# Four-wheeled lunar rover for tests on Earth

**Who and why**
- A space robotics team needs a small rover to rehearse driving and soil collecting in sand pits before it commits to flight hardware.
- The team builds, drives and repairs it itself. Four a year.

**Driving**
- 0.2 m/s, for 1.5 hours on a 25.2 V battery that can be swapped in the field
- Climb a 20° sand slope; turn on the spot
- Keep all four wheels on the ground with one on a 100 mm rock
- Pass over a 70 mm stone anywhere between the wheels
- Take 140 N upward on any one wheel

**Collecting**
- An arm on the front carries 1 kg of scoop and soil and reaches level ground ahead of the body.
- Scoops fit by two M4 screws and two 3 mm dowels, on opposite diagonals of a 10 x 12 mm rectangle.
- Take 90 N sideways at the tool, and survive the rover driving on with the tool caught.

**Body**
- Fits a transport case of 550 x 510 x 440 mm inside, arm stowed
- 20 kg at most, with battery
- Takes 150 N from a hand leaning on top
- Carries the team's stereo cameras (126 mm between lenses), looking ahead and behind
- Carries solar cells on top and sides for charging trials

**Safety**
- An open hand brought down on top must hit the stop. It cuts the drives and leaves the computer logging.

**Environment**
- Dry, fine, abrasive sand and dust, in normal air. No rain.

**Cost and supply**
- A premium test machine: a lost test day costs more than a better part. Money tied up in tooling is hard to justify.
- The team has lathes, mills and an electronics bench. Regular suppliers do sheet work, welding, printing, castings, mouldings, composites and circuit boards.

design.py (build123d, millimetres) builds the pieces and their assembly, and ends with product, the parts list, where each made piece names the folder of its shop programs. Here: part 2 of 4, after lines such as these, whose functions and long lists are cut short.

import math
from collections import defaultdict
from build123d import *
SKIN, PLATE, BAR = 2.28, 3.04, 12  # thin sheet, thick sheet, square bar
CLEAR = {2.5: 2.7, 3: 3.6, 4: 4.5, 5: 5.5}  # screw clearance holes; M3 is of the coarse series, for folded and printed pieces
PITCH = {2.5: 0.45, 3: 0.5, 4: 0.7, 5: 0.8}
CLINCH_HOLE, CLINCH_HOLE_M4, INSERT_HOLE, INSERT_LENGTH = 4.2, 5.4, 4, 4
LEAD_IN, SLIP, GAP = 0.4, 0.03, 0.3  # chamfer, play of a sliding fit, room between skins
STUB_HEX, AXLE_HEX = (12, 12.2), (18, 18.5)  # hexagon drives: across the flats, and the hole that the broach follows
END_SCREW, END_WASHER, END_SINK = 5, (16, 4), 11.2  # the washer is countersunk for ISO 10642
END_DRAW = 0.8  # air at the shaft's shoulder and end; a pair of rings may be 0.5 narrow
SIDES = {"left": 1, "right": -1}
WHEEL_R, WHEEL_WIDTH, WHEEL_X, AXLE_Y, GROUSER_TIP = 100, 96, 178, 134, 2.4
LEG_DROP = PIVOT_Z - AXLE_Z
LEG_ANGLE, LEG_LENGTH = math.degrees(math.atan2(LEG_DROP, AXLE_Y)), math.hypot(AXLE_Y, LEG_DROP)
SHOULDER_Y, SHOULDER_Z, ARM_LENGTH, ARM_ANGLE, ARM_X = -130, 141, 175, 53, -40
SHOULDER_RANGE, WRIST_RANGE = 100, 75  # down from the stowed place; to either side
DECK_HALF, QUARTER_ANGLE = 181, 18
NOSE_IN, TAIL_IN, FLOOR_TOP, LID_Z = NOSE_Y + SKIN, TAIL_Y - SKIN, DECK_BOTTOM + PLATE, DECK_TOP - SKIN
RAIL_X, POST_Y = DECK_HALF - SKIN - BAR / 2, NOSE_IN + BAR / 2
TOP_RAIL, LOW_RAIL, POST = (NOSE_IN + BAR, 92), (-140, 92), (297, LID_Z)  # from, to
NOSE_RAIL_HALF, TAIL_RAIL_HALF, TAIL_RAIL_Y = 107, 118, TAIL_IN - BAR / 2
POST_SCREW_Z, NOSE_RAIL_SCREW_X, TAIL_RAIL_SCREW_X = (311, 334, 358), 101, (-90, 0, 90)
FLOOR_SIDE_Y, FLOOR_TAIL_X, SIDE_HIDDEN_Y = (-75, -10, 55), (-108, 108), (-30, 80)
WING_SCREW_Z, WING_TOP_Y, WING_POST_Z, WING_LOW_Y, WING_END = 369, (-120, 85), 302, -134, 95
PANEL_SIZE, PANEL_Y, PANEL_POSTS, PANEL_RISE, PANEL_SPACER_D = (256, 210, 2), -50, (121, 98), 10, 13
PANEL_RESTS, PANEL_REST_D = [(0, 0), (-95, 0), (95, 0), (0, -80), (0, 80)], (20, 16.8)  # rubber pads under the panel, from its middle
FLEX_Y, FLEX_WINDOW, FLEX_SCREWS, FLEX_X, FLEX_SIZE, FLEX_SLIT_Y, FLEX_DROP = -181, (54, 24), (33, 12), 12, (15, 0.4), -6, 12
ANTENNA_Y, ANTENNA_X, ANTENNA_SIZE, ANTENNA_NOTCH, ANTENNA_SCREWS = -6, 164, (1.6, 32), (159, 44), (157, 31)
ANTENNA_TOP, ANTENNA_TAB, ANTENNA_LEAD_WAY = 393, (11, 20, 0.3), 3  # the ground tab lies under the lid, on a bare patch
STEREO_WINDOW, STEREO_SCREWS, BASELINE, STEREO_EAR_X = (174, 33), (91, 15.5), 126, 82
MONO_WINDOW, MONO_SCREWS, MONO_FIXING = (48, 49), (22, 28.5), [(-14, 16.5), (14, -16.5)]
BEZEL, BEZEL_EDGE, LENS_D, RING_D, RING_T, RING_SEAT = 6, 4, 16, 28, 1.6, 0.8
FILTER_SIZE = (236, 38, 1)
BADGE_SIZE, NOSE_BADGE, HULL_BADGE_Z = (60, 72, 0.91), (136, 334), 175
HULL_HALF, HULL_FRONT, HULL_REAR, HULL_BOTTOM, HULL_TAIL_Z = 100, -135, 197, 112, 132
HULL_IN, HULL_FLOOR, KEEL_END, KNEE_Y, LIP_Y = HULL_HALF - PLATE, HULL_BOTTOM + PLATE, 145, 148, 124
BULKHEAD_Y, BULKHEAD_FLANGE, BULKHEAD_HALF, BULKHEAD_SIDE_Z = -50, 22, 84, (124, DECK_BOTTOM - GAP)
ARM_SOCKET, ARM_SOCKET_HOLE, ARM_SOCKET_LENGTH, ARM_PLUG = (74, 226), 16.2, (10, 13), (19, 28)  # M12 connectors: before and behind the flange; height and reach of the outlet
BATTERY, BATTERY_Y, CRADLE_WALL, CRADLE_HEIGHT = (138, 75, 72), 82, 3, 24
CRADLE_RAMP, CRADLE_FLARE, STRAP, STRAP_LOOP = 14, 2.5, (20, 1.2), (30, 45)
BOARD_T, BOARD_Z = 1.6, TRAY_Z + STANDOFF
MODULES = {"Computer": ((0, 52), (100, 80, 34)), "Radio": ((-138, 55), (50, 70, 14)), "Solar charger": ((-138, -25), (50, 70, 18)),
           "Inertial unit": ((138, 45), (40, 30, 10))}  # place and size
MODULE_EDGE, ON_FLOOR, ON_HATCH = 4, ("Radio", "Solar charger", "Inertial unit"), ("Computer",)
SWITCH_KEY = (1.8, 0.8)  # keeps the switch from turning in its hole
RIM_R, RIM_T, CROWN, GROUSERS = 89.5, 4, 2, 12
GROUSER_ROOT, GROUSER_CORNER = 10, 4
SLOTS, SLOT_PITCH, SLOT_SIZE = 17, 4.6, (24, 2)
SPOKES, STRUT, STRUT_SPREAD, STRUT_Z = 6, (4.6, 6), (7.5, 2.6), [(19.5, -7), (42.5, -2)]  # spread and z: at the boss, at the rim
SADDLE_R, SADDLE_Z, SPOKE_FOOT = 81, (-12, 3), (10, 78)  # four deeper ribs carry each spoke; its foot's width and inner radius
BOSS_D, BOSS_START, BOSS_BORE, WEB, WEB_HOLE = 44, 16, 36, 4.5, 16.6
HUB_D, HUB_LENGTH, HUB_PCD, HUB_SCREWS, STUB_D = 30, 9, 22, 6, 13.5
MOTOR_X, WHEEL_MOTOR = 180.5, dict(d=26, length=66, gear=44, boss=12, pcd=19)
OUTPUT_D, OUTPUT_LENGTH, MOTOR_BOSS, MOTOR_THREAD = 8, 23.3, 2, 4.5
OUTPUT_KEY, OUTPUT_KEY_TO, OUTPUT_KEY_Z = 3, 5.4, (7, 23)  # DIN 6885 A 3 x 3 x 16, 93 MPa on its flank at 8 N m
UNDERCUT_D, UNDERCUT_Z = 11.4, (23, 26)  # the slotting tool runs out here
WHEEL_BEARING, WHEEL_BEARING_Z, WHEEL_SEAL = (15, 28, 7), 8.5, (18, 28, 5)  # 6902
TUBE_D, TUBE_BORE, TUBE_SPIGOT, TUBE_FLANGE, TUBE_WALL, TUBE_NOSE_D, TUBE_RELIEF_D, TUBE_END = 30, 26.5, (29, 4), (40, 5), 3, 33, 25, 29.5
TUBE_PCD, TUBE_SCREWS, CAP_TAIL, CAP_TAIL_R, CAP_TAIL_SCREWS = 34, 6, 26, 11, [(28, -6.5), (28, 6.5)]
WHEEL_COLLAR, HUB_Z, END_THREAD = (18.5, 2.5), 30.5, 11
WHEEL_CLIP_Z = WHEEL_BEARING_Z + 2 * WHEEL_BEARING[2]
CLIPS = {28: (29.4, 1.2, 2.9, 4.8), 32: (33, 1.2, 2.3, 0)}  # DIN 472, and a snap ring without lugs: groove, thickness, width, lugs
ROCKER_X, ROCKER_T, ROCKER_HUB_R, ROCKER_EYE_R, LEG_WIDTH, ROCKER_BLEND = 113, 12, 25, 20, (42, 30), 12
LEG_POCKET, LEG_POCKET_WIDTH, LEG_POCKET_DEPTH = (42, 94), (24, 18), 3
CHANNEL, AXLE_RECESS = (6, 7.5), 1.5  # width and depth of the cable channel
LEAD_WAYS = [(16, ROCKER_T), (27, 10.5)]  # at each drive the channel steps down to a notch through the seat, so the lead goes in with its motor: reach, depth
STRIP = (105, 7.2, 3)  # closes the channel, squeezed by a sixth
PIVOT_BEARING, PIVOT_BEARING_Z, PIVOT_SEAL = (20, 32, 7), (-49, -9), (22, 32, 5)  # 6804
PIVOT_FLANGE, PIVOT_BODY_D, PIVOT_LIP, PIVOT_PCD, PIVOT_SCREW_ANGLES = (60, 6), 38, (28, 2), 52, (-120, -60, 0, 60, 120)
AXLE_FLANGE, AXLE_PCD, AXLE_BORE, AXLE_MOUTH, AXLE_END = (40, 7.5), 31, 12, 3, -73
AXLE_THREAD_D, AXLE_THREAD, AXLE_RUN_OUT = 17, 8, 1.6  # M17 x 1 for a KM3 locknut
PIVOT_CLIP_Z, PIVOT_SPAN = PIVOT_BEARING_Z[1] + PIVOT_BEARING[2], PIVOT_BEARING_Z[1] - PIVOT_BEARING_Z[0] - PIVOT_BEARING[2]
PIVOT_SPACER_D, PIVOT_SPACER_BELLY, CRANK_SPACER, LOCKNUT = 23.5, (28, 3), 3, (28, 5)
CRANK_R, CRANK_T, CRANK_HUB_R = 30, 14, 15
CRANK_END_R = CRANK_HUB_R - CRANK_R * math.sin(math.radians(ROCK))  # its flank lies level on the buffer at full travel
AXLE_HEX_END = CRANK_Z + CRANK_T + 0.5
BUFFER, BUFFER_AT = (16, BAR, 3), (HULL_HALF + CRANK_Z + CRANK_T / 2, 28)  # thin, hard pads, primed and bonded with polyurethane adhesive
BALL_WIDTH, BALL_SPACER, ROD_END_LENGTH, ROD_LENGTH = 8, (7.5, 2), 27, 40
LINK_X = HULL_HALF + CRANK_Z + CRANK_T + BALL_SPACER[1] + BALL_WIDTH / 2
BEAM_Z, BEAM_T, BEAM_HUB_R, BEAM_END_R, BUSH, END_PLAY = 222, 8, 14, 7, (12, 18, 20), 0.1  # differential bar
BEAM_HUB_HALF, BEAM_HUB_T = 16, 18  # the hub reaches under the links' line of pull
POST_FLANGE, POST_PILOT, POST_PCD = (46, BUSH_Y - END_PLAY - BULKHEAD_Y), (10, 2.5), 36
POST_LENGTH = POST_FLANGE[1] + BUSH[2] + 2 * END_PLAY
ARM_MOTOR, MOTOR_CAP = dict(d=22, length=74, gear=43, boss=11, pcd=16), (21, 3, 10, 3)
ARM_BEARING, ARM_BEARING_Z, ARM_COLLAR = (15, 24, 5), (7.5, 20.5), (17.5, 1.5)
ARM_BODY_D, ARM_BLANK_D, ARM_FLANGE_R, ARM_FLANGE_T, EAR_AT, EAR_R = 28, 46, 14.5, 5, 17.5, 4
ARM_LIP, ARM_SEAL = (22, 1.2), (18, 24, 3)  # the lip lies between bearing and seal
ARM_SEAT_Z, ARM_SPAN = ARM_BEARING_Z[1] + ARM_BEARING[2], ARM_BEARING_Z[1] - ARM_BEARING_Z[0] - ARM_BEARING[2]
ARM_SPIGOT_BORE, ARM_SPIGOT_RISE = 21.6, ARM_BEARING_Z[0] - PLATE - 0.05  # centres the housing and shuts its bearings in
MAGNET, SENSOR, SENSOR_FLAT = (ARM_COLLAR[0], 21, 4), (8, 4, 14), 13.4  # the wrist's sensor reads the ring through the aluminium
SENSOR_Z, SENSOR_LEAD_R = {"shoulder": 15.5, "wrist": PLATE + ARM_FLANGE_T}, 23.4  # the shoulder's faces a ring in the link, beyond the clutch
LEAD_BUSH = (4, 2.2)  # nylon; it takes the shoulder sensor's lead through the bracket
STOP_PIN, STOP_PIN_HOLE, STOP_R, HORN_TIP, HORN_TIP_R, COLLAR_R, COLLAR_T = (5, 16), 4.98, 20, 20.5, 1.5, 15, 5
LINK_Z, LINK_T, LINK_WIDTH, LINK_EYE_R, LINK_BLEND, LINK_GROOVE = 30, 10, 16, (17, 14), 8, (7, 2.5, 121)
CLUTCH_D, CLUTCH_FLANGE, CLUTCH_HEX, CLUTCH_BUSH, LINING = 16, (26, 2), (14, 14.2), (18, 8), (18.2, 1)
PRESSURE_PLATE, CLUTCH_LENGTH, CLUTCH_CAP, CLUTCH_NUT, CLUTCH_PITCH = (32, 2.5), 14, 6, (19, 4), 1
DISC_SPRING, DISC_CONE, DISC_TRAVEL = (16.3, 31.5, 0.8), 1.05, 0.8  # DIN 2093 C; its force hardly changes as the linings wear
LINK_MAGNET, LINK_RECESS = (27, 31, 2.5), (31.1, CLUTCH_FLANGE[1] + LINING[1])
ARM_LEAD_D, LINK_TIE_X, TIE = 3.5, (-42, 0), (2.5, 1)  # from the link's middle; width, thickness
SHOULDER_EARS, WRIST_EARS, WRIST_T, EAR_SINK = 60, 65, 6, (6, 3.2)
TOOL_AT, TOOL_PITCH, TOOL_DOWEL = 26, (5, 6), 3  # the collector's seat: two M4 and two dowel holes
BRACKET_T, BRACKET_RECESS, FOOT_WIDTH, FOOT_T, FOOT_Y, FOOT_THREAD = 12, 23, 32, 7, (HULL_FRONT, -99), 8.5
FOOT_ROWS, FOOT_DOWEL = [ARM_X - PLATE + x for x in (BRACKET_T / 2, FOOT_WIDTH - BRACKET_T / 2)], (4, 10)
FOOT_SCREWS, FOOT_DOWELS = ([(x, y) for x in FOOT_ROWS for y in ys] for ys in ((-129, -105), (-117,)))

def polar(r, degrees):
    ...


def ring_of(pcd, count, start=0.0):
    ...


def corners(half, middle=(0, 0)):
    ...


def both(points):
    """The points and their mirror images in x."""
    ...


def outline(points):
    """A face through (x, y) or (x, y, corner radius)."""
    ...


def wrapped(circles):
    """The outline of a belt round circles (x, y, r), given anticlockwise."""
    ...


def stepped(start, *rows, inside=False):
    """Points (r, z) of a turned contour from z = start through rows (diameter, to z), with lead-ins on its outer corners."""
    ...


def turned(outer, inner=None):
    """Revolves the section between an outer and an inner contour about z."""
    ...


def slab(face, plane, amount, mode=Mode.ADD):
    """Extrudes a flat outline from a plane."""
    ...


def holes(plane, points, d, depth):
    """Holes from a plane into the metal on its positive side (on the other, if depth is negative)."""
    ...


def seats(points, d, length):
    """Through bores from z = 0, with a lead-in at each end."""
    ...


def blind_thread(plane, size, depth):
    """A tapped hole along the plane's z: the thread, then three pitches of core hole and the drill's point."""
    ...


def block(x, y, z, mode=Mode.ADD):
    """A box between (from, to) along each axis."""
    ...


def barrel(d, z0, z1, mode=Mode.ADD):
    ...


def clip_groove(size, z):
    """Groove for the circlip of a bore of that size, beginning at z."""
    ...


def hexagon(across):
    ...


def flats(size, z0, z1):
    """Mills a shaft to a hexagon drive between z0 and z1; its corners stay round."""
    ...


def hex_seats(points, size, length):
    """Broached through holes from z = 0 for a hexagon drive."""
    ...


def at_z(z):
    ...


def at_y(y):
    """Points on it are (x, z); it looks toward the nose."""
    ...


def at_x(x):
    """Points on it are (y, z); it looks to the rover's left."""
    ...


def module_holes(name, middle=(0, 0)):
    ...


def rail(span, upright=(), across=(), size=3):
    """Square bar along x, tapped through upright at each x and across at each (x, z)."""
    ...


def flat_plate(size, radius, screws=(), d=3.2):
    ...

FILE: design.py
def make_tail_rail():
    return rail((-TAIL_RAIL_HALF, TAIL_RAIL_HALF), FLOOR_TAIL_X, [(x, 0) for x in TAIL_RAIL_SCREW_X])


def make_nose_post():
    return rail(POST, (WING_POST_Z, WING_SCREW_Z), [(z, 0) for z in POST_SCREW_Z])


def make_badge_plate():
    return flat_plate(BADGE_SIZE, 1)


def make_vent_filter():
    return flat_plate(FILTER_SIZE, 2)


def bezel(window, screws, lenses):
    """A camera's bezel: its face fills the window, its frame lies behind the skin, below z = 0."""
    with BuildPart() as frame:
        with BuildSketch():
            RectangleRounded(2 * (screws[0] + BEZEL_EDGE), 2 * (screws[1] + BEZEL_EDGE), 3)
        extrude(amount=-BEZEL)
        with BuildSketch():
            RectangleRounded(window[0] - 2 * GAP, window[1] - 2 * GAP, 1)
        extrude(amount=SKIN)
        holes(Plane.XY, corners(screws), INSERT_HOLE, -BEZEL)
        holes(at_z(SKIN), lenses, LENS_D + 2 * GAP, -SKIN - BEZEL)
        holes(at_z(SKIN), lenses, RING_D + 2 * GAP, -RING_SEAT)
    return frame.part


def make_stereo_bezel():
    with BuildPart() as frame:
        add(bezel(STEREO_WINDOW, STEREO_SCREWS, both([(BASELINE / 2, 0)])))
        holes(at_z(-BEZEL), both([(STEREO_EAR_X, 0)]), INSERT_HOLE, INSERT_LENGTH + 1.5)
    return frame.part


def make_camera_bezel():
    with BuildPart() as frame:
        add(bezel(MONO_WINDOW, MONO_SCREWS, [(0, 0)]))
        holes(at_z(SKIN), MONO_FIXING, CLEAR[3], -SKIN - BEZEL)
    return frame.part


def make_lens_ring():
    with BuildPart() as ring:
        barrel(RING_D, 0, RING_T)
        barrel(LENS_D + 1, 0, RING_T, Mode.SUBTRACT)
        chamfer(ring.edges().group_by(Axis.Z)[-1], 0.5)
    return ring.part


def make_panel_spacer():
    with BuildPart() as spacer:
        barrel(PANEL_SPACER_D, 0, PANEL_RISE)
        barrel(CLEAR[3], 0, PANEL_RISE, Mode.SUBTRACT)
    return spacer.part


def make_flex_holder():
    with BuildPart() as holder:
        with BuildSketch():
            RectangleRounded(2 * (FLEX_SCREWS[0] + BEZEL_EDGE), 2 * (FLEX_SCREWS[1] + BEZEL_EDGE), 3)
            with Locations(*both([(FLEX_X, FLEX_SLIT_Y)])):
                Rectangle(FLEX_SIZE[0] + 1, 1.2, mode=Mode.SUBTRACT)
        extrude(amount=-BEZEL)
        holes(Plane.XY, corners(FLEX_SCREWS), INSERT_HOLE, -BEZEL)
    return holder.part


def make_antenna_foot():
    """Hangs under the lid beside the top rail and fills the lid's notch; x = 0 at the antenna, whose ground tab it presses on the lid."""
    (x, y), inner, pad = ANTENNA_SCREWS, RAIL_X - BAR / 2 - GAP - ANTENNA_X, ANTENNA_NOTCH[1] / 2 - GAP - 0.2
    with BuildPart() as foot:
        block((x - BEZEL_EDGE - ANTENNA_X, inner), (-y - BEZEL_EDGE, y + BEZEL_EDGE), (-BEZEL, 0))
        block((ANTENNA_NOTCH[0] + GAP + 0.2 - ANTENNA_X, DECK_HALF - GAP - ANTENNA_X), (-pad, pad), (0, SKIN))
        (t, length), (reach, width, tab), way = ANTENNA_SIZE, ANTENNA_TAB, ANTENNA_LEAD_WAY / 2
        block((-(t + GAP) / 2, (t + GAP) / 2), (-length / 2 - GAP, length / 2 + GAP), (-tab, SKIN), Mode.SUBTRACT)
        block((-reach - GAP, 0), (-width / 2 - GAP, width / 2 + GAP), (-tab, SKIN), Mode.SUBTRACT)
        block((-way, inner), (-way, way), (-BEZEL, 0), Mode.SUBTRACT)
        holes(Plane.XY, [(x - ANTENNA_X, -y), (x - ANTENNA_X, y)], INSERT_HOLE, -BEZEL)
    return foot.part


# ================================================================ wheel and wheel drive
def make_wheel():
    """z runs outward along the axle from the middle of the tread; a grouser stands on +x."""
    half, seat = WHEEL_WIDTH / 2, MOTOR_X + HUB_Z - WHEEL_X
    crown_r, field = (half**2 + CROWN**2) / (2 * CROWN), 180 / GROUSERS
    with BuildPart() as grouser:
        with BuildSketch():
            with BuildLine():
                tip, root, neck = GROUSER_TIP / 2, GROUSER_ROOT / 2, RIM_R + 4
                Polyline((RIM_R - 0.4, root), (RIM_R - 1.5, root), (RIM_R - 1.5, -root), (RIM_R - 0.4, -root))
                Polyline((neck, tip + 0.3), (WHEEL_R, tip), (WHEEL_R, -tip), (neck, -tip - 0.3))
                for s in (1, -1):
                    TangentArc((neck, s * (tip + 0.3)), (RIM_R - 0.4, s * root), tangent=(neck - WHEEL_R, s * 0.3))
            make_face()
        blade = grouser.pending_faces.pop()
        for way in (1, -1):
            revolve(blade, Axis((RIM_R - crown_r, 0, 0), (0, way, 0)), 6)
        ends = [(0, -half), (WHEEL_R - CROWN + 0.5, -half, GROUSER_CORNER), (WHEEL_R + 10, 0), (WHEEL_R - CROWN + 0.5, half, GROUSER_CORNER), (0, half)]
        slab(outline(ends), at_y(GROUSER_ROOT), 2 * GROUSER_ROOT, Mode.INTERSECT)
    with BuildPart() as spoke:
        for side in (1, -1):
            for heights in STRUT_Z:
                with BuildSketch(*[Plane((r, side * y, z), x_dir=(0, 1, 0), z_dir=(1, 0, 0)) for r, y, z in zip((BOSS_BORE / 2 + 0.5, RIM_R - 1.5), STRUT_SPREAD, heights)]):
                    Rectangle(*STRUT)
                loft(ruled=True)
        block((SPOKE_FOOT[1], RIM_R - 1), (-SPOKE_FOOT[0] / 2, SPOKE_FOOT[0] / 2), SADDLE_Z)
    with BuildPart() as saddle:
        barrel(2 * RIM_R - RIM_T, *SADDLE_Z)
        block((-RIM_R, SADDLE_R), (-RIM_R, RIM_R), SADDLE_Z, Mode.SUBTRACT)
    with BuildPart() as wheel:
        with BuildSketch(Plane.XZ):
            with BuildLine():
                arcs = [ThreePointArc((r - CROWN, -half), (r, 0), (r - CROWN, half)) for r in (RIM_R, RIM_R - RIM_T)]
                for end in (0, 1):
                    Line(arcs[0] @ end, arcs[1] @ end)
            make_face()
        revolve(axis=Axis.Z)
        with PolarLocations(0, SPOKES, 3 * field):
            add(saddle.part)
        with PolarLocations(RIM_R - RIM_T, GROUSERS, field):
            with Locations(*[(0, 0, (k - (SLOTS - 1) / 2) * SLOT_PITCH) for k in range(SLOTS)]):
                Box(4 * RIM_T, *SLOT_SIZE, mode=Mode.SUBTRACT)
        with PolarLocations(0, GROUSERS):
            add(grouser.part)
        barrel(BOSS_D, BOSS_START, seat + HUB_LENGTH + WEB)
        with PolarLocations(0, SPOKES, 3 * field):
            add(spoke.part)
        barrel(BOSS_BORE, BOSS_START, seat, Mode.SUBTRACT)  # a labyrinth round the drive housing's nose
        barrel(HUB_D + 0.5, seat, seat + HUB_LENGTH, Mode.SUBTRACT)
        holes(at_z(seat + HUB_LENGTH), [(0, 0)], WEB_HOLE, WEB)
        holes(at_z(seat + HUB_LENGTH), ring_of(HUB_PCD, HUB_SCREWS, 30), CLEAR[3], WEB)
    return wheel.part


def make_wheel_cap():
    with BuildPart() as cap:
        barrel(HUB_D, 0, SKIN)
        holes(Plane.XY, ring_of(HUB_PCD, HUB_SCREWS, 30), CLEAR[3], SKIN)
    return cap.part


HUB_OUT, HUB_IN = stepped(0, (HUB_D, HUB_LENGTH)), stepped(0, (STUB_HEX[1], HUB_LENGTH), inside=True)


def make_wheel_hub():
    with BuildPart() as hub:
        turned(HUB_OUT)
        hex_seats([(0, 0)], STUB_HEX, HUB_LENGTH)
        holes(Plane.XY, ring_of(HUB_PCD, HUB_SCREWS, 30), 3, HUB_LENGTH)
    return hub.part


def keyed_shaft(contour, shoulder):
    """A shaft that takes the gearhead's keyed output at one end; beyond the shoulder it is a hexagon, tapped for the end screw."""
    start, end = contour[0][1], contour[-1][1]
    with BuildPart() as shaft:
        turned(contour)
        barrel(END_SCREW - PITCH[END_SCREW], start, end, Mode.SUBTRACT)
        barrel(END_SCREW, end - END_THREAD, end, Mode.SUBTRACT)
        barrel(OUTPUT_D, start, UNDERCUT_Z[0], Mode.SUBTRACT)
        barrel(UNDERCUT_D, *UNDERCUT_Z, Mode.SUBTRACT)
        block((0, OUTPUT_KEY_TO), (-OUTPUT_KEY / 2, OUTPUT_KEY / 2), (start, UNDERCUT_Z[0]), Mode.SUBTRACT)
        flats(STUB_HEX, shoulder, end)
    return shaft.part


def sunk_bore(length):
    """The contour of a hole for the end screw, countersunk at its top."""
    r = CLEAR[END_SCREW] / 2
    return [(r, 0), (r, length - END_SINK / 2 + r), (END_SINK / 2, length)]


END_WASHER_OUT = [(END_WASHER[0] / 2, 0), *stepped(0, END_WASHER)[2:]]


def make_end_washer():
    with BuildPart() as washer:
        turned(END_WASHER_OUT, sunk_bore(END_WASHER[1]))
    return washer.part


WHEEL_SHOULDER = HUB_Z - END_DRAW
WHEEL_SHAFT_OUT = stepped(WHEEL_BEARING_Z - WHEEL_COLLAR[1], (WHEEL_COLLAR[0], WHEEL_BEARING_Z), (WHEEL_BEARING[0], WHEEL_CLIP_Z), (WHEEL_BEARING[0] - SLIP, WHEEL_SHOULDER),
                          (STUB_D, WHEEL_SHOULDER + HUB_LENGTH))
SLEEVE_OUT, SLEEVE_IN = stepped(0, (WHEEL_SEAL[0], HUB_Z - WHEEL_CLIP_Z)), stepped(0, (WHEEL_BEARING[0], HUB_Z - WHEEL_CLIP_Z), inside=True)


def make_wheel_shaft():
    return keyed_shaft(WHEEL_SHAFT_OUT, WHEEL_SHOULDER)


def make_seal_sleeve():
    """The end screw clamps hub, sleeve and both inner rings to the shaft's collar; the seal runs on the sleeve."""
    with BuildPart() as sleeve:
        turned(SLEEVE_OUT, SLEEVE_IN)
    return sleeve.part


TUBE_SEAT = ROCKER_X + ROCKER_T - MOTOR_X
TUBE_OUT = stepped(TUBE_SEAT - TUBE_SPIGOT[1], (TUBE_SPIGOT[0] - SLIP, TUBE_SEAT), (TUBE_FLANGE[0], TUBE_SEAT + TUBE_FLANGE[1]), (TUBE_D, -TUBE_WALL))[:-2]
TUBE_OUT += [(TUBE_D / 2, -TUBE_WALL), (TUBE_NOSE_D / 2, 1), (TUBE_NOSE_D / 2, TUBE_END - LEAD_IN), (TUBE_NOSE_D / 2 - LEAD_IN, TUBE_END)]
TUBE_IN = stepped(TUBE_SEAT - TUBE_SPIGOT[1], (TUBE_BORE, 0), (WHEEL_MOTOR["boss"], TUBE_WALL), (TUBE_RELIEF_D, WHEEL_BEARING_Z), (WHEEL_BEARING[1], TUBE_END), inside=True)


def make_drive_housing():
    with BuildPart() as tube:
        turned(TUBE_OUT, TUBE_IN)
        clip_groove(WHEEL_BEARING[1], WHEEL_CLIP_Z)
        holes(Plane.XY, ring_of(WHEEL_MOTOR["pcd"], 4, 45), CLEAR[2.5], TUBE_WALL)
        holes(at_z(TUBE_SEAT), ring_of(TUBE_PCD, TUBE_SCREWS, 30), 2.5, TUBE_FLANGE[1])
    return tube.part


def make_drive_cap():
    with BuildPart() as cap:
        slab(wrapped([(0, 0, ROCKER_EYE_R), (CAP_TAIL, 0, CAP_TAIL_R)]), Plane.XY, PLATE)
        holes(Plane.XY, ring_of(TUBE_PCD, TUBE_SCREWS, 30) + CAP_TAIL_SCREWS, CLEAR[2.5], PLATE)
    return cap.part


# ================================================================ rocker, pivot and differential
LEGS = [Location((s * AXLE_Y, -LEG_DROP), 90 + s * (90 - LEG_ANGLE)) for s in (1, -1)]  # at each axle, x toward the pivot


def on_legs(points):
    return [tuple((leg * Location(p)).position)[:2] for leg in LEGS for p in points]


def rocker_outline():
    with BuildSketch() as shape:
        Circle(ROCKER_HUB_R)
        with Locations(*LEGS):
            Circle(ROCKER_EYE_R)
            add(outline([(0, -LEG_WIDTH[1] / 2), (LEG_LENGTH, -LEG_WIDTH[0] / 2), (LEG_LENGTH, LEG_WIDTH[0] / 2), (0, LEG_WIDTH[1] / 2)]))
        straight = [v for e in shape.edges().filter_by(GeomType.LINE) for v in e.vertices()]
        fillet([v for v in shape.vertices() if v in straight], ROCKER_BLEND)
    return shape.face()


def leg_pockets():
    return [leg * wrapped([(s, 0, w / 2) for s, w in zip(LEG_POCKET, LEG_POCKET_WIDTH[::-1])]) for leg in LEGS]


def make_rocker():
    """z = 0 is the face toward the hull."""
    with BuildPart() as rocker:
        slab(rocker_outline(), Plane.XY, ROCKER_T)
        for pocket in leg_pockets():
            slab(pocket, at_z(ROCKER_T - LEG_POCKET_DEPTH), LEG_POCKET_DEPTH, Mode.SUBTRACT)
        seats(on_legs([(0, 0)]), TUBE_SPIGOT[0], ROCKER_T)
        holes(Plane.XY, [(0, 0)], AXLE_FLANGE[0], AXLE_RECESS)
        with BuildSketch():
            with Locations(*LEGS):
                SlotCenterPoint((LEG_LENGTH / 2, 0), (0, 0), CHANNEL[0])
            Circle(AXLE_BORE / 2 + AXLE_MOUTH)
        extrude(amount=CHANNEL[1], mode=Mode.SUBTRACT)
        for reach, depth in LEAD_WAYS:
            with BuildSketch():
                with Locations(*LEGS):
                    SlotCenterPoint((reach / 2, 0), (0, 0), CHANNEL[0])
            extrude(amount=depth, mode=Mode.SUBTRACT)
        holes(Plane.XY, on_legs(ring_of(TUBE_PCD, TUBE_SCREWS, 30)), CLEAR[2.5], ROCKER_T)
        holes(Plane.XY, on_legs(CAP_TAIL_SCREWS), 2.5, ROCKER_T)
        holes(Plane.XY, ring_of(AXLE_PCD, 4, 45), CLEAR[4], ROCKER_T)
    return rocker.part


def make_channel_strip():
    return flat_plate(STRIP, 0.5)


PIVOT_START = PIVOT_BEARING_Z[0] - PIVOT_LIP[1]
PIVOT_OUT = stepped(PIVOT_START, (PIVOT_BODY_D, 0), PIVOT_FLANGE)
PIVOT_IN = stepped(PIVOT_START, (PIVOT_LIP[0], PIVOT_BEARING_Z[0]), (PIVOT_BEARING[1], PIVOT_FLANGE[1]), inside=True)


def make_pivot_housing():
    with BuildPart() as housing:
        turned(PIVOT_OUT, PIVOT_IN)
        clip_groove(PIVOT_BEARING[1], PIVOT_CLIP_Z)
        holes(Plane.XY, [polar(PIVOT_PCD / 2, a) for a in PIVOT_SCREW_ANGLES], CLEAR[4], PIVOT_FLANGE[1])
    return housing.part


AXLE_FACE = ROCKER_X + AXLE_RECESS - HULL_HALF
AXLE_OUT = stepped(AXLE_END, (AXLE_THREAD_D, AXLE_END + AXLE_THREAD + AXLE_RUN_OUT), (PIVOT_BEARING[0] - SLIP / 2, PIVOT_BEARING_Z[1]), (PIVOT_BEARING[0], PIVOT_CLIP_Z),
                   (PIVOT_SEAL[0], AXLE_FACE - AXLE_FLANGE[1]), (AXLE_FLANGE[0] - GAP / 2, AXLE_FACE))
AXLE_IN = [(AXLE_BORE / 2 + 1, AXLE_END), (AXLE_BORE / 2, AXLE_END + 1), (AXLE_BORE / 2, AXLE_FACE - AXLE_MOUTH), (AXLE_BORE / 2 + AXLE_MOUTH, AXLE_FACE)]


def make_pivot_axle():
    """Hollow, for two motor leads; only the outer bearing is pressed on, and the locknut clamps the inner one."""
    with BuildPart() as axle:
        turned(AXLE_OUT, AXLE_IN)
        flats(AXLE_HEX, AXLE_END, AXLE_HEX_END)
        holes(at_z(AXLE_FACE), ring_of(AXLE_PCD, 4, 45), 4, -AXLE_FLANGE[1])
    return axle.part

SPACERS = {  # outside, bore, length
    "housing": (PIVOT_BEARING[1] - 0.1, PIVOT_LIP[0] + 0.5, PIVOT_SPAN),
    "crank": (PIVOT_SPACER_D, PIVOT_BEARING[0] + 0.1, CRANK_SPACER),
    "ball": (BALL_SPACER[0], 5.1, BALL_SPACER[1]),
    "magnet": (ARM_COLLAR[0] - 0.05, ARM_BEARING[0] + 0.1, ARM_SPAN),
    "ring": (ARM_BEARING[1] - 0.1, ARM_SPIGOT_BORE, ARM_SPAN),
}


def spacer(name):
    d, bore, length = SPACERS[name]
    with BuildPart() as ring:
        barrel(d, 0, length)
        barrel(bore, 0, length, Mode.SUBTRACT)
    return ring.part


PIVOT_SPACER_OUT = stepped(0, (PIVOT_SPACER_D, PIVOT_SPACER_BELLY[1]), (PIVOT_SPACER_BELLY[0], PIVOT_SPAN - PIVOT_SPACER_BELLY[1]), (PIVOT_SPACER_D, PIVOT_SPAN))
PIVOT_SPACER_IN = stepped(0, (PIVOT_BEARING[0] + 0.1, PIVOT_SPAN), inside=True)


def make_pivot_spacer():
    """Its belly keeps it in line, inside the housing spacer, until the axle is through."""
    with BuildPart() as ring:
        turned(PIVOT_SPACER_OUT, PIVOT_SPACER_IN)
    return ring.part


def make_housing_spacer():
    return spacer("housing")


def make_crank_spacer():
    return spacer("crank")


def make_ball_spacer():
    return spacer("ball")


ARM_SPACER_OUT = [*stepped(0, (ARM_SEAL[0], LINK_Z - ARM_SEAT_Z))[:2], (ARM_SEAL[0] / 2, LINK_Z - ARM_SEAT_Z)]
ARM_SPACER_IN = [(ARM_BEARING[0] / 2, 0), (ARM_BEARING[0] / 2, LINK_Z - ARM_SEAT_Z)]


def make_arm_spacer():
    """The seal runs on it; its chamfer leads the lip on, and clears the bearing's outer ring."""
    with BuildPart() as ring:
        turned(ARM_SPACER_OUT, ARM_SPACER_IN)
    return ring.part


def make_magnet_spacer():
    return spacer("magnet")


def make_ring_spacer():
    """Of the magnet spacer's steel, and ground with it in one setting, so that the matched bearings keep their preload.
    The two are left longer by what their pair of bearings measures narrow, so that the outer rings fill the housing from lip to spigot."""
    return spacer("ring")


def lever(reach, hub_r, end_r):
    return wrapped([(reach, 0, end_r), (0, 0, hub_r), (-reach, 0, end_r), (0, 0, hub_r)])


def make_crank():
    """Two-armed: either arm can take the link, and both meet buffers."""
    with BuildPart() as crank:
        slab(lever(CRANK_R, CRANK_HUB_R, CRANK_END_R), Plane.XY, CRANK_T)
        hex_seats([(0, 0)], AXLE_HEX, CRANK_T)
        holes(Plane.XY, both([(CRANK_R, 0)]), 5, CRANK_T)
    return crank.part


def make_differential_bar():
    with BuildPart() as bar:
        slab(lever(LINK_X, BEAM_HUB_R, BEAM_END_R), Plane.XY, BEAM_HUB_T)
        for s in SIDES.values():
            block((s * BEAM_HUB_HALF, s * 2 * LINK_X), (-BEAM_HUB_HALF, BEAM_HUB_HALF), (BEAM_T, BEAM_HUB_T), Mode.SUBTRACT)
        with Locations(*both([(LINK_X, 0)])):  # bosses keep the rod ends clear
            barrel(BALL_SPACER[0], BEAM_T, BEAM_T + BALL_SPACER[1])
        seats([(0, 0)], BUSH[1], BEAM_HUB_T)
        holes(Plane.XY, both([(LINK_X, 0)]), 5, BEAM_HUB_T)
    return bar.part


POST_OUT = stepped(-POST_PILOT[1], (POST_PILOT[0], 0), POST_FLANGE, (BUSH[0] - 0.04, POST_LENGTH))


def make_bar_post():
    with BuildPart() as post:
        turned(POST_OUT)
        blind_thread(Plane((0, 0, POST_LENGTH), z_dir=(0, 0, -1)), 5, END_THREAD)
        holes(Plane.XY, ring_of(POST_PCD, 4, 45), 4, POST_FLANGE[1])
    return post.part


# ================================================================ arm
EARS = both([(EAR_AT, 0)])
ARM_END = ARM_SEAT_Z + ARM_LIP[1] + ARM_SEAL[2]
ARM_WAIST = (PLATE + ARM_FLANGE_T, ARM_END - COLLAR_T)
ARM_IN = stepped(PLATE, (ARM_BEARING[1], ARM_SEAT_Z), (ARM_LIP[0], ARM_SEAT_Z + ARM_LIP[1]), (ARM_SEAL[1], ARM_END), inside=True)
SHOULDER_STOWED, WRIST_STOWED = SHOULDER_EARS + ARM_ANGLE - 180, WRIST_EARS + ARM_ANGLE  # the link's direction, from each housing's ears
STOPS = {"shoulder": (SHOULDER_STOWED - SHOULDER_RANGE, SHOULDER_STOWED), "wrist": (WRIST_STOWED - WRIST_RANGE, WRIST_STOWED + WRIST_RANGE)}


def collar_outline(joint):
    """A ring with a horn beyond each end of the stop pin's swing: flat toward the pin, and running off tangent to the ring behind."""
    (low, high), r = STOPS[joint], STOP_PIN[0] / 2
    root, tip = Vector(COLLAR_R + r, 0), Vector(HORN_TIP, r + HORN_TIP_R)
    back = math.degrees(math.atan2(tip.Y, tip.X) + math.acos((COLLAR_R - HORN_TIP_R) / tip.length))
    arc = lambda centre, radius, *angles: [Vector(centre) + Vector(polar(radius, a)) for a in angles]
    with BuildSketch() as shape:
        with BuildLine():
            for at, side in ((low, -1), (high, 1)):
                points = arc(root, r, 180, 135, 90) + arc(tip, HORN_TIP_R, -90, 0, back) + arc((0, 0), COLLAR_R, back)
                points = [Vector(p.X, side * p.Y).rotate(Axis.Z, at) for p in points]
                for k in (0, 3):
                    ThreePointArc(*points[k : k + 3])
                    Line(*points[k + 2 : k + 4])
            ThreePointArc(*arc((0, 0), COLLAR_R, low, (low + high) / 2, high))
            ThreePointArc(*arc((0, 0), COLLAR_R, high + back, (low + high) / 2 + 180, low - back))
        make_face()
    return shape.face()


def joint_housing(joint):
    """Ears at the motor's end, the stops' collar at the link's; the sensor's flat lies on +y."""
    with BuildPart() as housing:
        slab(lever(EAR_AT, ARM_FLANGE_R, EAR_R), at_z(PLATE), ARM_FLANGE_T)
        barrel(ARM_BODY_D, *ARM_WAIST)
        slab(collar_outline(joint), at_z(ARM_WAIST[1]), COLLAR_T)
        with BuildSketch(Plane.XZ):
            add(outline([(0, PLATE), *ARM_IN, (0, ARM_END)]))
        revolve(axis=Axis.Z, mode=Mode.SUBTRACT)
        block((-ARM_BODY_D, ARM_BODY_D), (SENSOR_FLAT, ARM_BODY_D), (ARM_WAIST[0], ARM_END), Mode.SUBTRACT)
        holes(at_z(PLATE), EARS, 3, ARM_FLANGE_T)
    return housing.part


def make_shoulder_housing():
    return joint_housing("shoulder")


def make_arm_housing():
    return joint_housing("wrist")


ARM_SHOULDER = LINK_Z - END_DRAW
ARM_SHAFT_OUT = stepped(ARM_BEARING_Z[0] - ARM_COLLAR[1], (ARM_COLLAR[0], ARM_BEARING_Z[0]), (ARM_BEARING[0], ARM_SHOULDER), (STUB_D, ARM_SHOULDER + LINK_T))


def make_arm_shaft():
    return keyed_shaft(ARM_SHAFT_OUT, ARM_SHOULDER)


CLUTCH_HEX_Z = LINK_T + LINING[1] / 2
CLUTCH_OUT = stepped(0, CLUTCH_FLANGE, (CLUTCH_D - SLIP, CLUTCH_LENGTH))
CLUTCH_IN = [*stepped(0, (STUB_HEX[1], CLUTCH_LENGTH), inside=True)[:2], (STUB_HEX[1] / 2, CLUTCH_LENGTH)]
CLUTCH_CAP_OUT = stepped(0, (CLUTCH_D, CLUTCH_CAP))
PRESSURE_OUT, PRESSURE_IN = stepped(0, PRESSURE_PLATE), stepped(0, (CLUTCH_HEX[1], PRESSURE_PLATE[1]), inside=True)


def make_clutch_hub():
    """Fast on the shoulder's shaft. The link turns on its journal, between its flange and the pressure plate, which slides on its hexagon."""
    with BuildPart() as hub:
        turned(CLUTCH_OUT, CLUTCH_IN)
        slab(hexagon(STUB_HEX[0]), Plane.XY, CLUTCH_LENGTH, Mode.SUBTRACT)
        flats(CLUTCH_HEX, CLUTCH_HEX_Z, CLUTCH_LENGTH)
    return hub.part


def make_pressure_plate():
    with BuildPart() as plate:
        turned(PRESSURE_OUT)
        hex_seats([(0, 0)], CLUTCH_HEX, PRESSURE_PLATE[1])
    return plate.part


def make_clutch_cap():
    """The hub's end washer; it is threaded M16 x 1 for the nut that sets the spring."""
    with BuildPart() as cap:
        turned(CLUTCH_CAP_OUT, sunk_bore(CLUTCH_CAP))
    return cap.part


SHOULDER_EYE, WRIST_EYE = (-ARM_LENGTH / 2, 0), (ARM_LENGTH / 2, 0)
STOP_PINS = both([(STOP_R - ARM_LENGTH / 2, 0)])


def link_outline():
    with BuildSketch() as shape:
        Rectangle(ARM_LENGTH, LINK_WIDTH)
        for eye, radius in zip((SHOULDER_EYE, WRIST_EYE), LINK_EYE_R):
            with Locations(eye):
                Circle(radius)
        fillet([v for v in shape.vertices() if abs(abs(v.Y) - LINK_WIDTH / 2) < 1e-3], LINK_BLEND)
    return shape.face()


def make_arm_link():
    """An I-beam, with the clutch's seat in one eye and a hexagon in the other; the wrist's lead lies in its outer groove."""
    width, depth, length = LINK_GROOVE
    with BuildPart() as link:
        slab(link_outline(), Plane.XY, LINK_T)
        with BuildSketch(Plane.XY, at_z(LINK_T - depth)):
            SlotOverall(length, width)
        extrude(amount=depth, mode=Mode.SUBTRACT)
        hex_seats([WRIST_EYE], STUB_HEX, LINK_T)
        seats([SHOULDER_EYE], CLUTCH_BUSH[0], LINK_T)
        holes(Plane.XY, [SHOULDER_EYE], *LINK_RECESS)
        seats(STOP_PINS, STOP_PIN_HOLE, LINK_T)
    return link.part


def motor_seat(angle, t):
    """For an arm gear motor, in a recess from z = 0, and its housing, on a spigot from z = t with its ears at that angle."""
    barrel(ARM_BEARING[1] - SLIP, t, t + ARM_SPIGOT_RISE)
    barrel(ARM_SPIGOT_BORE, t, t + ARM_SPIGOT_RISE, Mode.SUBTRACT)
    barrel(BRACKET_RECESS, 0, t - PLATE, Mode.SUBTRACT)
    holes(at_z(t), [(0, 0)], ARM_MOTOR["boss"], -PLATE)
    holes(at_z(t), ring_of(ARM_MOTOR["pcd"], 4, angle + 45), CLEAR[2.5], -PLATE)
    holes(Plane.XY, ring_of(2 * EAR_AT, 2, angle), CLEAR[3], t)


TOOL_SCREWS, TOOL_DOWELS = ([(k * TOOL_PITCH[0] - TOOL_AT, k * way * TOOL_PITCH[1]) for k in (1, -1)] for way in (1, -1))


def wrist_outline():
    tail = [(-TOOL_AT - TOOL_PITCH[0], k * TOOL_PITCH[1], EAR_R) for k in (1, -1)]
    return wrapped([(EAR_AT, 0, EAR_R), (0, 0, ARM_FLANGE_R), *tail, (0, 0, ARM_FLANGE_R)])


def make_wrist_plate():
    """Carries the wrist motor. A collector is dowelled and screwed to the tail, on z = 0, and the joint stays shut."""
    with BuildPart() as plate:
        slab(wrist_outline(), Plane.XY, WRIST_T)
        motor_seat(0, WRIST_T)
        holes(Plane.XY, EARS, *EAR_SINK)
        holes(Plane.XY, TOOL_SCREWS, 4, WRIST_T)
        holes(Plane.XY, TOOL_DOWELS, TOOL_DOWEL, WRIST_T)
    return plate.part


def axle_plane(x, y, z, side, angle):
    """z along the axle toward that side; x at an angle from rearward (0) over upward (90)."""
    return Plane((x, y, z), x_dir=(0, *polar(1, angle)), z_dir=(side, 0, 0))


SHOULDER = axle_plane(ARM_X, SHOULDER_Y, SHOULDER_Z, -1, SHOULDER_EARS)


BRACKET = axle_plane(*SHOULDER.origin, -1, 0).offset(PLATE - FOOT_WIDTH)  # x rearward, y down
BRACKET_SOLE, BRACKET_STEP = SHOULDER_Z - HULL_FLOOR, FOOT_WIDTH - BRACKET_T
BRACKET_LEAD = polar(SENSOR_LEAD_R, 90 - SHOULDER_EARS)  # the sensor's lead is threaded through before it is spliced
BRACKET_FEET, BRACKET_DOWELS = ([tuple(BRACKET.to_local_coords(Vector(*p, HULL_FLOOR))) for p in points] for points in (FOOT_SCREWS, FOOT_DOWELS))


def bracket_outline():
    (upper, lower), r = ring_of(2 * EAR_AT, 2, -SHOULDER_EARS), 1.5
    front, rear = (y - SHOULDER_Y for y in FOOT_Y)
    return wrapped([(rear - r, BRACKET_SOLE - r, r), (front + r, BRACKET_SOLE - r, r), (*lower, EAR_R), (0, 0, ARM_FLANGE_R + 0.5), (*upper, EAR_R)])


def make_shoulder_bracket():
    """An angle: its foot reaches under the motor, and four screws and two dowels hold it on the bay floor."""
    with BuildPart() as bracket:
        slab(bracket_outline(), Plane.XY, FOOT_WIDTH)
        block((-FOOT_WIDTH, FOOT_WIDTH), (-FOOT_WIDTH, BRACKET_SOLE - FOOT_T), (0, BRACKET_STEP), Mode.SUBTRACT)
        motor_seat(-SHOULDER_EARS, FOOT_WIDTH)
        holes(Plane.XY, [BRACKET_LEAD], LEAD_BUSH[0], FOOT_WIDTH)
        for foot in BRACKET_FEET:
            blind_thread(Plane(foot, z_dir=(0, -1, 0)), 4, FOOT_THREAD)
        for dowel in BRACKET_DOWELS:
            holes(Plane(dowel, z_dir=(0, -1, 0)), [(0, 0)], FOOT_DOWEL[0], FOOT_THREAD)
    return bracket.part


# ================================================================ bought parts
HEADS = {"Button": ("ISO7380", {3: (5.7, 1.65, 2), 4: (7.6, 2.2, 2.5), 5: (9.5, 2.75, 3)}),
         "Cap": ("ISO4762", {2.5: (4.5, 2.5, 2), 3: (5.5, 3, 2.5), 4: (7, 4, 3), 5: (8.5, 5, 4)})}  # head diameter, height, key
HEADS["Black"], HEADS["Countersunk"] = HEADS["Button"], ("ISO10642", {5: (END_SINK, 3.1, 3)})


def make_screw(kind, d, length):
    head, high, key = HEADS[kind][1][d]
    with BuildPart() as screw:
        with BuildSketch(Plane.XZ):
            with BuildLine():
                rim, top = (head / 2, (0.9 if kind == "Cap" else 0.15) * high), (head / 2 - 0.1 * high if kind == "Cap" else 0.62 * key, high)
                Polyline(top, (0, high), (0, -length), (0.38 * d, -length), (d / 2, 0.12 * d - length), (d / 2, 0), (head / 2, 0), rim)
                Line(rim, top) if kind == "Cap" else RadiusArc(top, rim, 0.6 * head)
            make_face()
        revolve(axis=Axis.Z)
        with BuildSketch(at_z(high)):
            RegularPolygon(key / 2, 6, major_radius=False)
        extrude(amount=-0.55 * high, mode=Mode.SUBTRACT)
    return screw.part


def make_countersunk_screw(d, length):
    """The top of its head is z = 0."""
    head, high, key = HEADS["Countersunk"][1][d]
    with BuildPart() as screw:
        turned([(0.38 * d, -length), (d / 2, 0.12 * d - length), (d / 2, -high), (head / 2, 0)])
        slab(hexagon(key), Plane.XY, -0.6 * high, Mode.SUBTRACT)
    return screw.part


def make_disc_spring():
    """As fitted; its outer edge stands on z = 0."""
    (bore, d, t), cone = DISC_SPRING, DISC_CONE - DISC_TRAVEL
    with BuildPart() as spring:
        turned([(d / 2, 0), (d / 2, t)], [(bore / 2, cone), (bore / 2, cone + t)])
    return spring.part


def make_panel_rest():
    """Its adhesive face is z = 0."""
    with BuildPart() as rest:
        turned([(PANEL_REST_D[1] / 2, -PANEL_RISE), (PANEL_REST_D[0] / 2, 0)])
    return rest.part


def make_antenna():
    """An inverted-F blade that works against the lid: only its ground edge, with the tab and the feed, lies in the foot. The lid's underside is z = 0."""
    (t, length), (reach, width, tab) = ANTENNA_SIZE, ANTENNA_TAB
    with BuildPart() as antenna:
        block((-t / 2, t / 2), (-length / 2, length / 2), (-tab, ANTENNA_TOP - LID_Z))
        block((-reach, 0), (-width / 2, width / 2), (-tab, 0))
    return antenna.part


def make_sleeve(bore, *steps):
    """A plain round part: its bore, and (diameter, from z, to z) of each step."""
    with BuildPart() as part:
        for step in steps:
            barrel(*step)
        barrel(bore, min(s[1] for s in steps), max(s[2] for s in steps), Mode.SUBTRACT)
    return part.part


def make_nut(thread, across, high):
    with BuildPart() as nut:
        with BuildSketch():
            RegularPolygon(across / 2, 6, major_radius=False)
            Circle(thread / 2, mode=Mode.SUBTRACT)
        extrude(amount=high)
    return nut.part


def make_bearing_ring(size, inner):
    d, outside, width = size
    split, c = (d + 0.32 * (outside - d)) / 2, 0.3
    r, way, other = (d / 2, 1, split) if inner else (outside / 2, -1, split + 0.05)
    with BuildPart() as ring:
        turned([(r + way * c, 0), (r, c), (r, width - c), (r + way * c, width)], [(other, 0), (other, width)])
    return ring.part


def make_circlip(size):
    groove, t, width, lug = CLIPS[size]
    gap, eye = 0.19 * size, 2
    with BuildPart() as clip:
        with BuildSketch():
            Circle(groove / 2)
            Circle(groove / 2 - width, mode=Mode.SUBTRACT)
            if lug:
                with PolarLocations(groove / 2 - lug / 2 - 0.1, 2, 158, 88):
                    Circle(lug / 2 - 0.1)
                    Circle(eye / 2, mode=Mode.SUBTRACT)
            Rectangle(size, gap, align=(Align.MAX, Align.CENTER), mode=Mode.SUBTRACT)
        extrude(amount=t)
    return clip.part


def make_seal(size):
    """Lip seal; its closed face looks to +z."""
    r, outside, w = size[0] / 2, size[1] / 2, size[2]
    wall, lip, edge = (k * (outside - r) for k in (0.26, 0.16, 0.1))
    with BuildPart() as seal:
        turned([(outside - 0.3, 0), (outside, 0.5), (outside, w - 0.3), (outside - 0.3, w)],
               [(outside - wall, 0), (outside - wall, w - wall), (r + 4 * edge, w - wall), (r + 4 * edge, edge), (r + lip, edge), (r, wall), (r, wall + lip / 2), (r + lip, w)])
    return seal.part


def make_dowel(d, length):
    with BuildPart() as pin:
        barrel(d, 0, length)
        chamfer(pin.edges().filter_by(GeomType.CIRCLE), d / 10)
    return pin.part


def make_locknut():
    d, t = LOCKNUT
    with BuildPart() as nut:
        turned([(d / 2, 0), (d / 2, t - 2), (d / 2 - 2, t)], [(AXLE_THREAD_D / 2, 0), (AXLE_THREAD_D / 2, t)])
        with PolarLocations(d / 2, 4):
            Box(4, 4, 2 * t, mode=Mode.SUBTRACT)
    return nut.part


def make_gear_motor(d, length, gear, boss, pcd):
    with BuildPart() as case:
        turned(stepped(-length, (d - 0.2, -gear), (d, 0), (boss - SLIP, MOTOR_BOSS)))
        barrel(OUTPUT_D + 0.05, -4, MOTOR_BOSS, Mode.SUBTRACT)
        holes(Plane.XY, ring_of(pcd, 4, 45), 2.5, -MOTOR_THREAD)
    return case.part


def make_motor_output():
    with BuildPart() as shaft:
        turned(stepped(-4, (OUTPUT_D - SLIP, OUTPUT_LENGTH)))
        with BuildSketch(Plane.YZ):
            with Locations((0, sum(OUTPUT_KEY_Z) / 2)):
                SlotOverall(OUTPUT_KEY_Z[1] - OUTPUT_KEY_Z[0], OUTPUT_KEY, rotation=90)
        extrude(amount=OUTPUT_KEY_TO - 0.2)
    return shaft.part


def make_motor_cap():
    d, high, boss, rise = MOTOR_CAP
    with BuildPart() as cap:
        z = -ARM_MOTOR["length"]
        turned([(boss / 2, z - high - rise), (d / 2 - 1, z - high - 0.8), (d / 2, z - high + 0.4), (d / 2, z)])
    return cap.part


def make_rod_end():
    """Female rod end M5; the ball's bore runs along y, the shank points to -z."""
    with BuildPart() as body:
        Cylinder(8, 6, rotation=(90, 0, 0))
        barrel(9, -ROD_END_LENGTH, -7)
        with BuildSketch(at_z(-ROD_END_LENGTH)):
            RegularPolygon(4.55, 6, major_radius=False)
        extrude(amount=4)
        barrel(5, -ROD_END_LENGTH, 11 - ROD_END_LENGTH, Mode.SUBTRACT)
        Sphere(5.58, mode=Mode.SUBTRACT)
    return body.part


def make_rod_end_ball():
    with BuildPart() as ball:
        Sphere(5.55)
        Box(12, BALL_WIDTH, 12, mode=Mode.INTERSECT)
        Cylinder(2.5, BALL_WIDTH, rotation=(90, 0, 0), mode=Mode.SUBTRACT)
    return ball.part


def make_rod():
    with BuildPart() as rod:
        turned(stepped(-ROD_LENGTH, (5, 0)))
    return rod.part


def make_buffer():
    return flat_plate(BUFFER, 1)


def make_grommet(hole, bore):
    """Its tapered lip, below z = 0, is pushed through the panel."""
    r = hole / 2
    with BuildPart() as grommet:
        turned([(r - 0.3, -2), (r + 0.8, -0.3), (r + 0.8, 0), (r, 0), (r, PLATE), (r + 2.5, PLATE), (r + 2.5, PLATE + 1.2), (r + 1.7, PLATE + 2)], [(bore / 2, -2), (bore / 2, PLATE + 2)])
    return grommet.part


def make_lead_bush(d, wall):
    lip = 0.8
    return make_sleeve(4, (d + lip, -lip, 0), (d, 0, wall), (d + lip, wall, wall + lip))


def make_lead_tie():
    """Drawn tight round the link and the lead in its groove."""
    (width, t), half, top = TIE, LINK_WIDTH / 2, LINK_T - LINK_GROOVE[1] + ARM_LEAD_D
    with BuildPart() as tie:
        slab(outline([(-half - t, -t, t), (half + t, -t, t), (half + t, top + t, t), (-half - t, top + t, t)]), at_x(-width / 2), width)
        block((-width, width), (half, half + 3.6), (2, 7))
        block((-2 * width, 2 * width), (-half, half), (0, top), Mode.SUBTRACT)
    return tie.part


def make_battery_strap():
    """Drawn tight round the pack; its end is a loop for two fingers."""
    (width, t), (w, l, _) = STRAP, BATTERY
    with BuildPart() as strap:
        with BuildSketch():
            RectangleRounded(w + 2 * t, l + 2 * t, t)
            with Locations((0, (l + STRAP_LOOP[1]) / 2)):
                SlotOverall(*STRAP_LOOP[::-1], rotation=90)
                SlotOverall(STRAP_LOOP[1] - 3 * t, STRAP_LOOP[0] - 2 * t, rotation=90, mode=Mode.SUBTRACT)
            Rectangle(w, l, mode=Mode.SUBTRACT)
        extrude(amount=width / 2, both=True)
    return strap.part


def make_arm_socket():
    """M12 socket, IEC 61076-2-101, fitted from behind; the panel's back is z = 0."""
    front, back = ARM_SOCKET_LENGTH
    with BuildPart() as socket:
        slab(hexagon(19), at_z(-4), 4)
        barrel(16, 0, front)
        barrel(12, -back, -4)
        barrel(12, 1, front, Mode.SUBTRACT)
    return socket.part


def make_arm_plug_ring():
    return make_sleeve(9, (12, -8.5, 0), (15, 0, 11))


def make_arm_plug():
    """The socket's face is z = 0, and the lead leaves along +x."""
    high, reach = ARM_PLUG
    with BuildPart() as plug:
        barrel(9, -8, 11)
        turned(stepped(11, (13, high + 6.5)))
        with Locations((reach / 2, 0, high)):
            Cylinder(5, reach, rotation=(0, 90, 0))
    return plug.part


def lenses(points):
    with Locations(*points):
        barrel(LENS_D, 0, BEZEL + SKIN)
    holes(at_z(BEZEL + SKIN), points, LENS_D - 5, -1.5)


def make_stereo_camera():
    with BuildPart() as camera:
        with BuildSketch():
            RectangleRounded(2 * STEREO_EAR_X - 12, 28, 6)
        extrude(amount=-22)
        with BuildSketch():
            SlotOverall(2 * STEREO_EAR_X + 8, 12)
        extrude(amount=-2)
        holes(Plane.XY, both([(STEREO_EAR_X, 0)]), CLEAR[3], -2)
        lenses(both([(BASELINE / 2, 0)]))
    return camera.part


def make_camera():
    with BuildPart() as camera:
        with BuildSketch():
            RectangleRounded(38, 42, 3)
        extrude(amount=-20)
        holes(Plane.XY, MONO_FIXING, 3, -6)
        lenses([(0, 0)])
    return camera.part


def make_module(name):
    """A bought board with its shield or heat sink."""
    w, l, high = MODULES[name][1]
    with BuildPart() as module:
        add(flat_plate((w, l, BOARD_T), 2, module_holes(name)))
        block((2 * MODULE_EDGE - w / 2, w / 2 - 2 * MODULE_EDGE), (2 - l / 2, l / 2 - 2), (BOARD_T, high))
        if name == "Computer":
            with Locations((0, 0, high)):
                with GridLocations(6, 0, 13, 1):
                    Box(4, l, high - 6, mode=Mode.SUBTRACT)
    return module.part


def make_flex_lead():
    width, t = FLEX_SIZE
    top, run, bend = SKIN + PANEL_RISE, 46, 5
    with BuildPart() as lead:
        section = [(t / 2, -FLEX_DROP), (t / 2, top - t, bend), (run, top - t), (run, top), (-t / 2, top, bend + t), (-t / 2, -FLEX_DROP)]
        slab(outline(section), at_x(-width / 2), width)
    return lead.part


def make_box(size):
    with BuildPart() as box:
        Box(*size, align=(Align.CENTER, Align.CENTER, Align.MIN))
    return box.part


def make_stop_button():
    """The panel's outer face is z = 0, as for the switch and the socket."""
    with BuildPart() as stop:
        barrel(16, -28, 0)
        barrel(20, 0, 5)
        barrel(12, 5, 13)
        with BuildSketch(Plane.XZ):
            add(outline([(0, 13), (15, 13, 1), (15, 25, 7), (0, 27)]))
        revolve(axis=Axis.Z)
        block((-5, 5), (-3, 3), (-34, -28))
    return stop.part


def make_main_switch():
    with BuildPart() as switch:
        block((-14.5, 14.5), (-8.75, 8.75), (-PLATE - 20, -PLATE))
        barrel(12, -PLATE, 9)
        block((6 - SWITCH_KEY[1], 7), (-SWITCH_KEY[0] / 2 - 0.1, SWITCH_KEY[0] / 2 + 0.1), (-PLATE, 9), Mode.SUBTRACT)
        barrel(6, 9, 26.5)
    return switch.part


def make_charge_socket():
    with BuildPart() as socket:
        barrel(10, 0, 2)
        barrel(8, -8, 0)
        barrel(6.5, -13, -8)
        barrel(5.6, -7, 2, Mode.SUBTRACT)
    return socket.part


# ================================================================ places, bodies, joins and order of assembly
PLACES, BODIES, JOINS = defaultdict(list), defaultdict(list, hull=[]), []
UP, DOWN, AHEAD, ASTERN = (0, 0, 1), (0, 0, -1), (0, -1, 0), (0, 1, 0)
FLIP = Rot(180, 0, 0)


def put(piece, places, way=1, travel=30, body="hull", join=None):
    """Places copies of a piece and gives their step; way is a direction, or +1 or -1 along their own z."""
    places = places if isinstance(places, list) else [places]
    names = [f"{piece}-{len(PLACES[piece]) + k + 1}" for k in range(len(places))]
    PLACES[piece] += places
    BODIES[body] += names
    if join:
        JOINS.extend([name, join[1]["put"][k % len(join[1]["put"])], join[0]] for k, name in enumerate(names))
    return {"put": names, "from": [round(v, 6) for v in (Plane(places[0]).z_dir * way if way in (1, -1) else way)], "travel": travel}


def via(step, *path):
    """A step whose way in has corners; the moves are given from its place outward."""
    return {"put": step["put"], "path": [list(move) for move in path]}


def together(first, *others):
    return {**first, "put": [name for step in (first, *others) for name in step["put"]]}


def group(name, steps, way, travel):
    """Steps done on the bench, and the step that brings the result in."""
    return [{"group": name, "steps": steps}, {"put": ["@" + name], "from": list(way), "travel": travel}]


def spots(plane, points, way=1):
    """Places on a plane, their z along its normal or (way = -1) against it."""
    return [Location(plane) * Pos(*p) * (FLIP if way < 0 else Pos()) for p in points]


def screws(kind, size, length, plane, points, way=1, body="hull"):
    """Every screw in metal, and both locknuts, are set with a medium thread locker."""
    return put(f"{kind} screw M{size}x{length}", spots(plane, points, way), travel=length + 3, body=body)


def clinch(sheet, plane, points, way=1):
    return put("Clinch nut", spots(plane, points, way), travel=5, join=("press", sheet))


def inserts(host, plane, points, way=1):
    return put("Insert", spots(plane, points, way), travel=8, join=("press", host))


def bearing(name, plane, z, way, travel, housing, shaft, fixed, moving):
    """Both rings of a ball bearing, on the bodies of its housing and of its shaft; with no shaft given, the inner ring slides on and is clamped."""
    # Seats are k5 and K7, with a shoulder or clip each way; they are drawn at the nominal size, and the rings without balls
    place = Location(plane.offset(z))
    outer = put(name + " outer ring", place, way, travel, fixed)
    inner = put(name + " inner ring", place, way, travel, moving, shaft and ("press", shaft))
    housing.append(outer)
    return together(outer, inner)


def seat(rings, housing):
    JOINS.extend([ring["put"][0], housing["put"][0], "press"] for ring in rings)


def end_screw(plane, body, washer="End washer", t=END_WASHER[1], length=12):
    return [put(washer, Location(plane), travel=5, body=body), screws("Countersunk", END_SCREW, length, plane.offset(t), [(0, 0)], body=body)]


def plug_places(x, z, up, t):
    """Left and right, in corners at (x, z) that open upward (1) or downward (-1), flush with the bulkhead's back."""
    return [Location(Plane((s * x, BULKHEAD_Y - t * (s * up > 0), z), x_dir=(-s, 0, 0), z_dir=(0, s * up, 0))) for s in SIDES.values()]
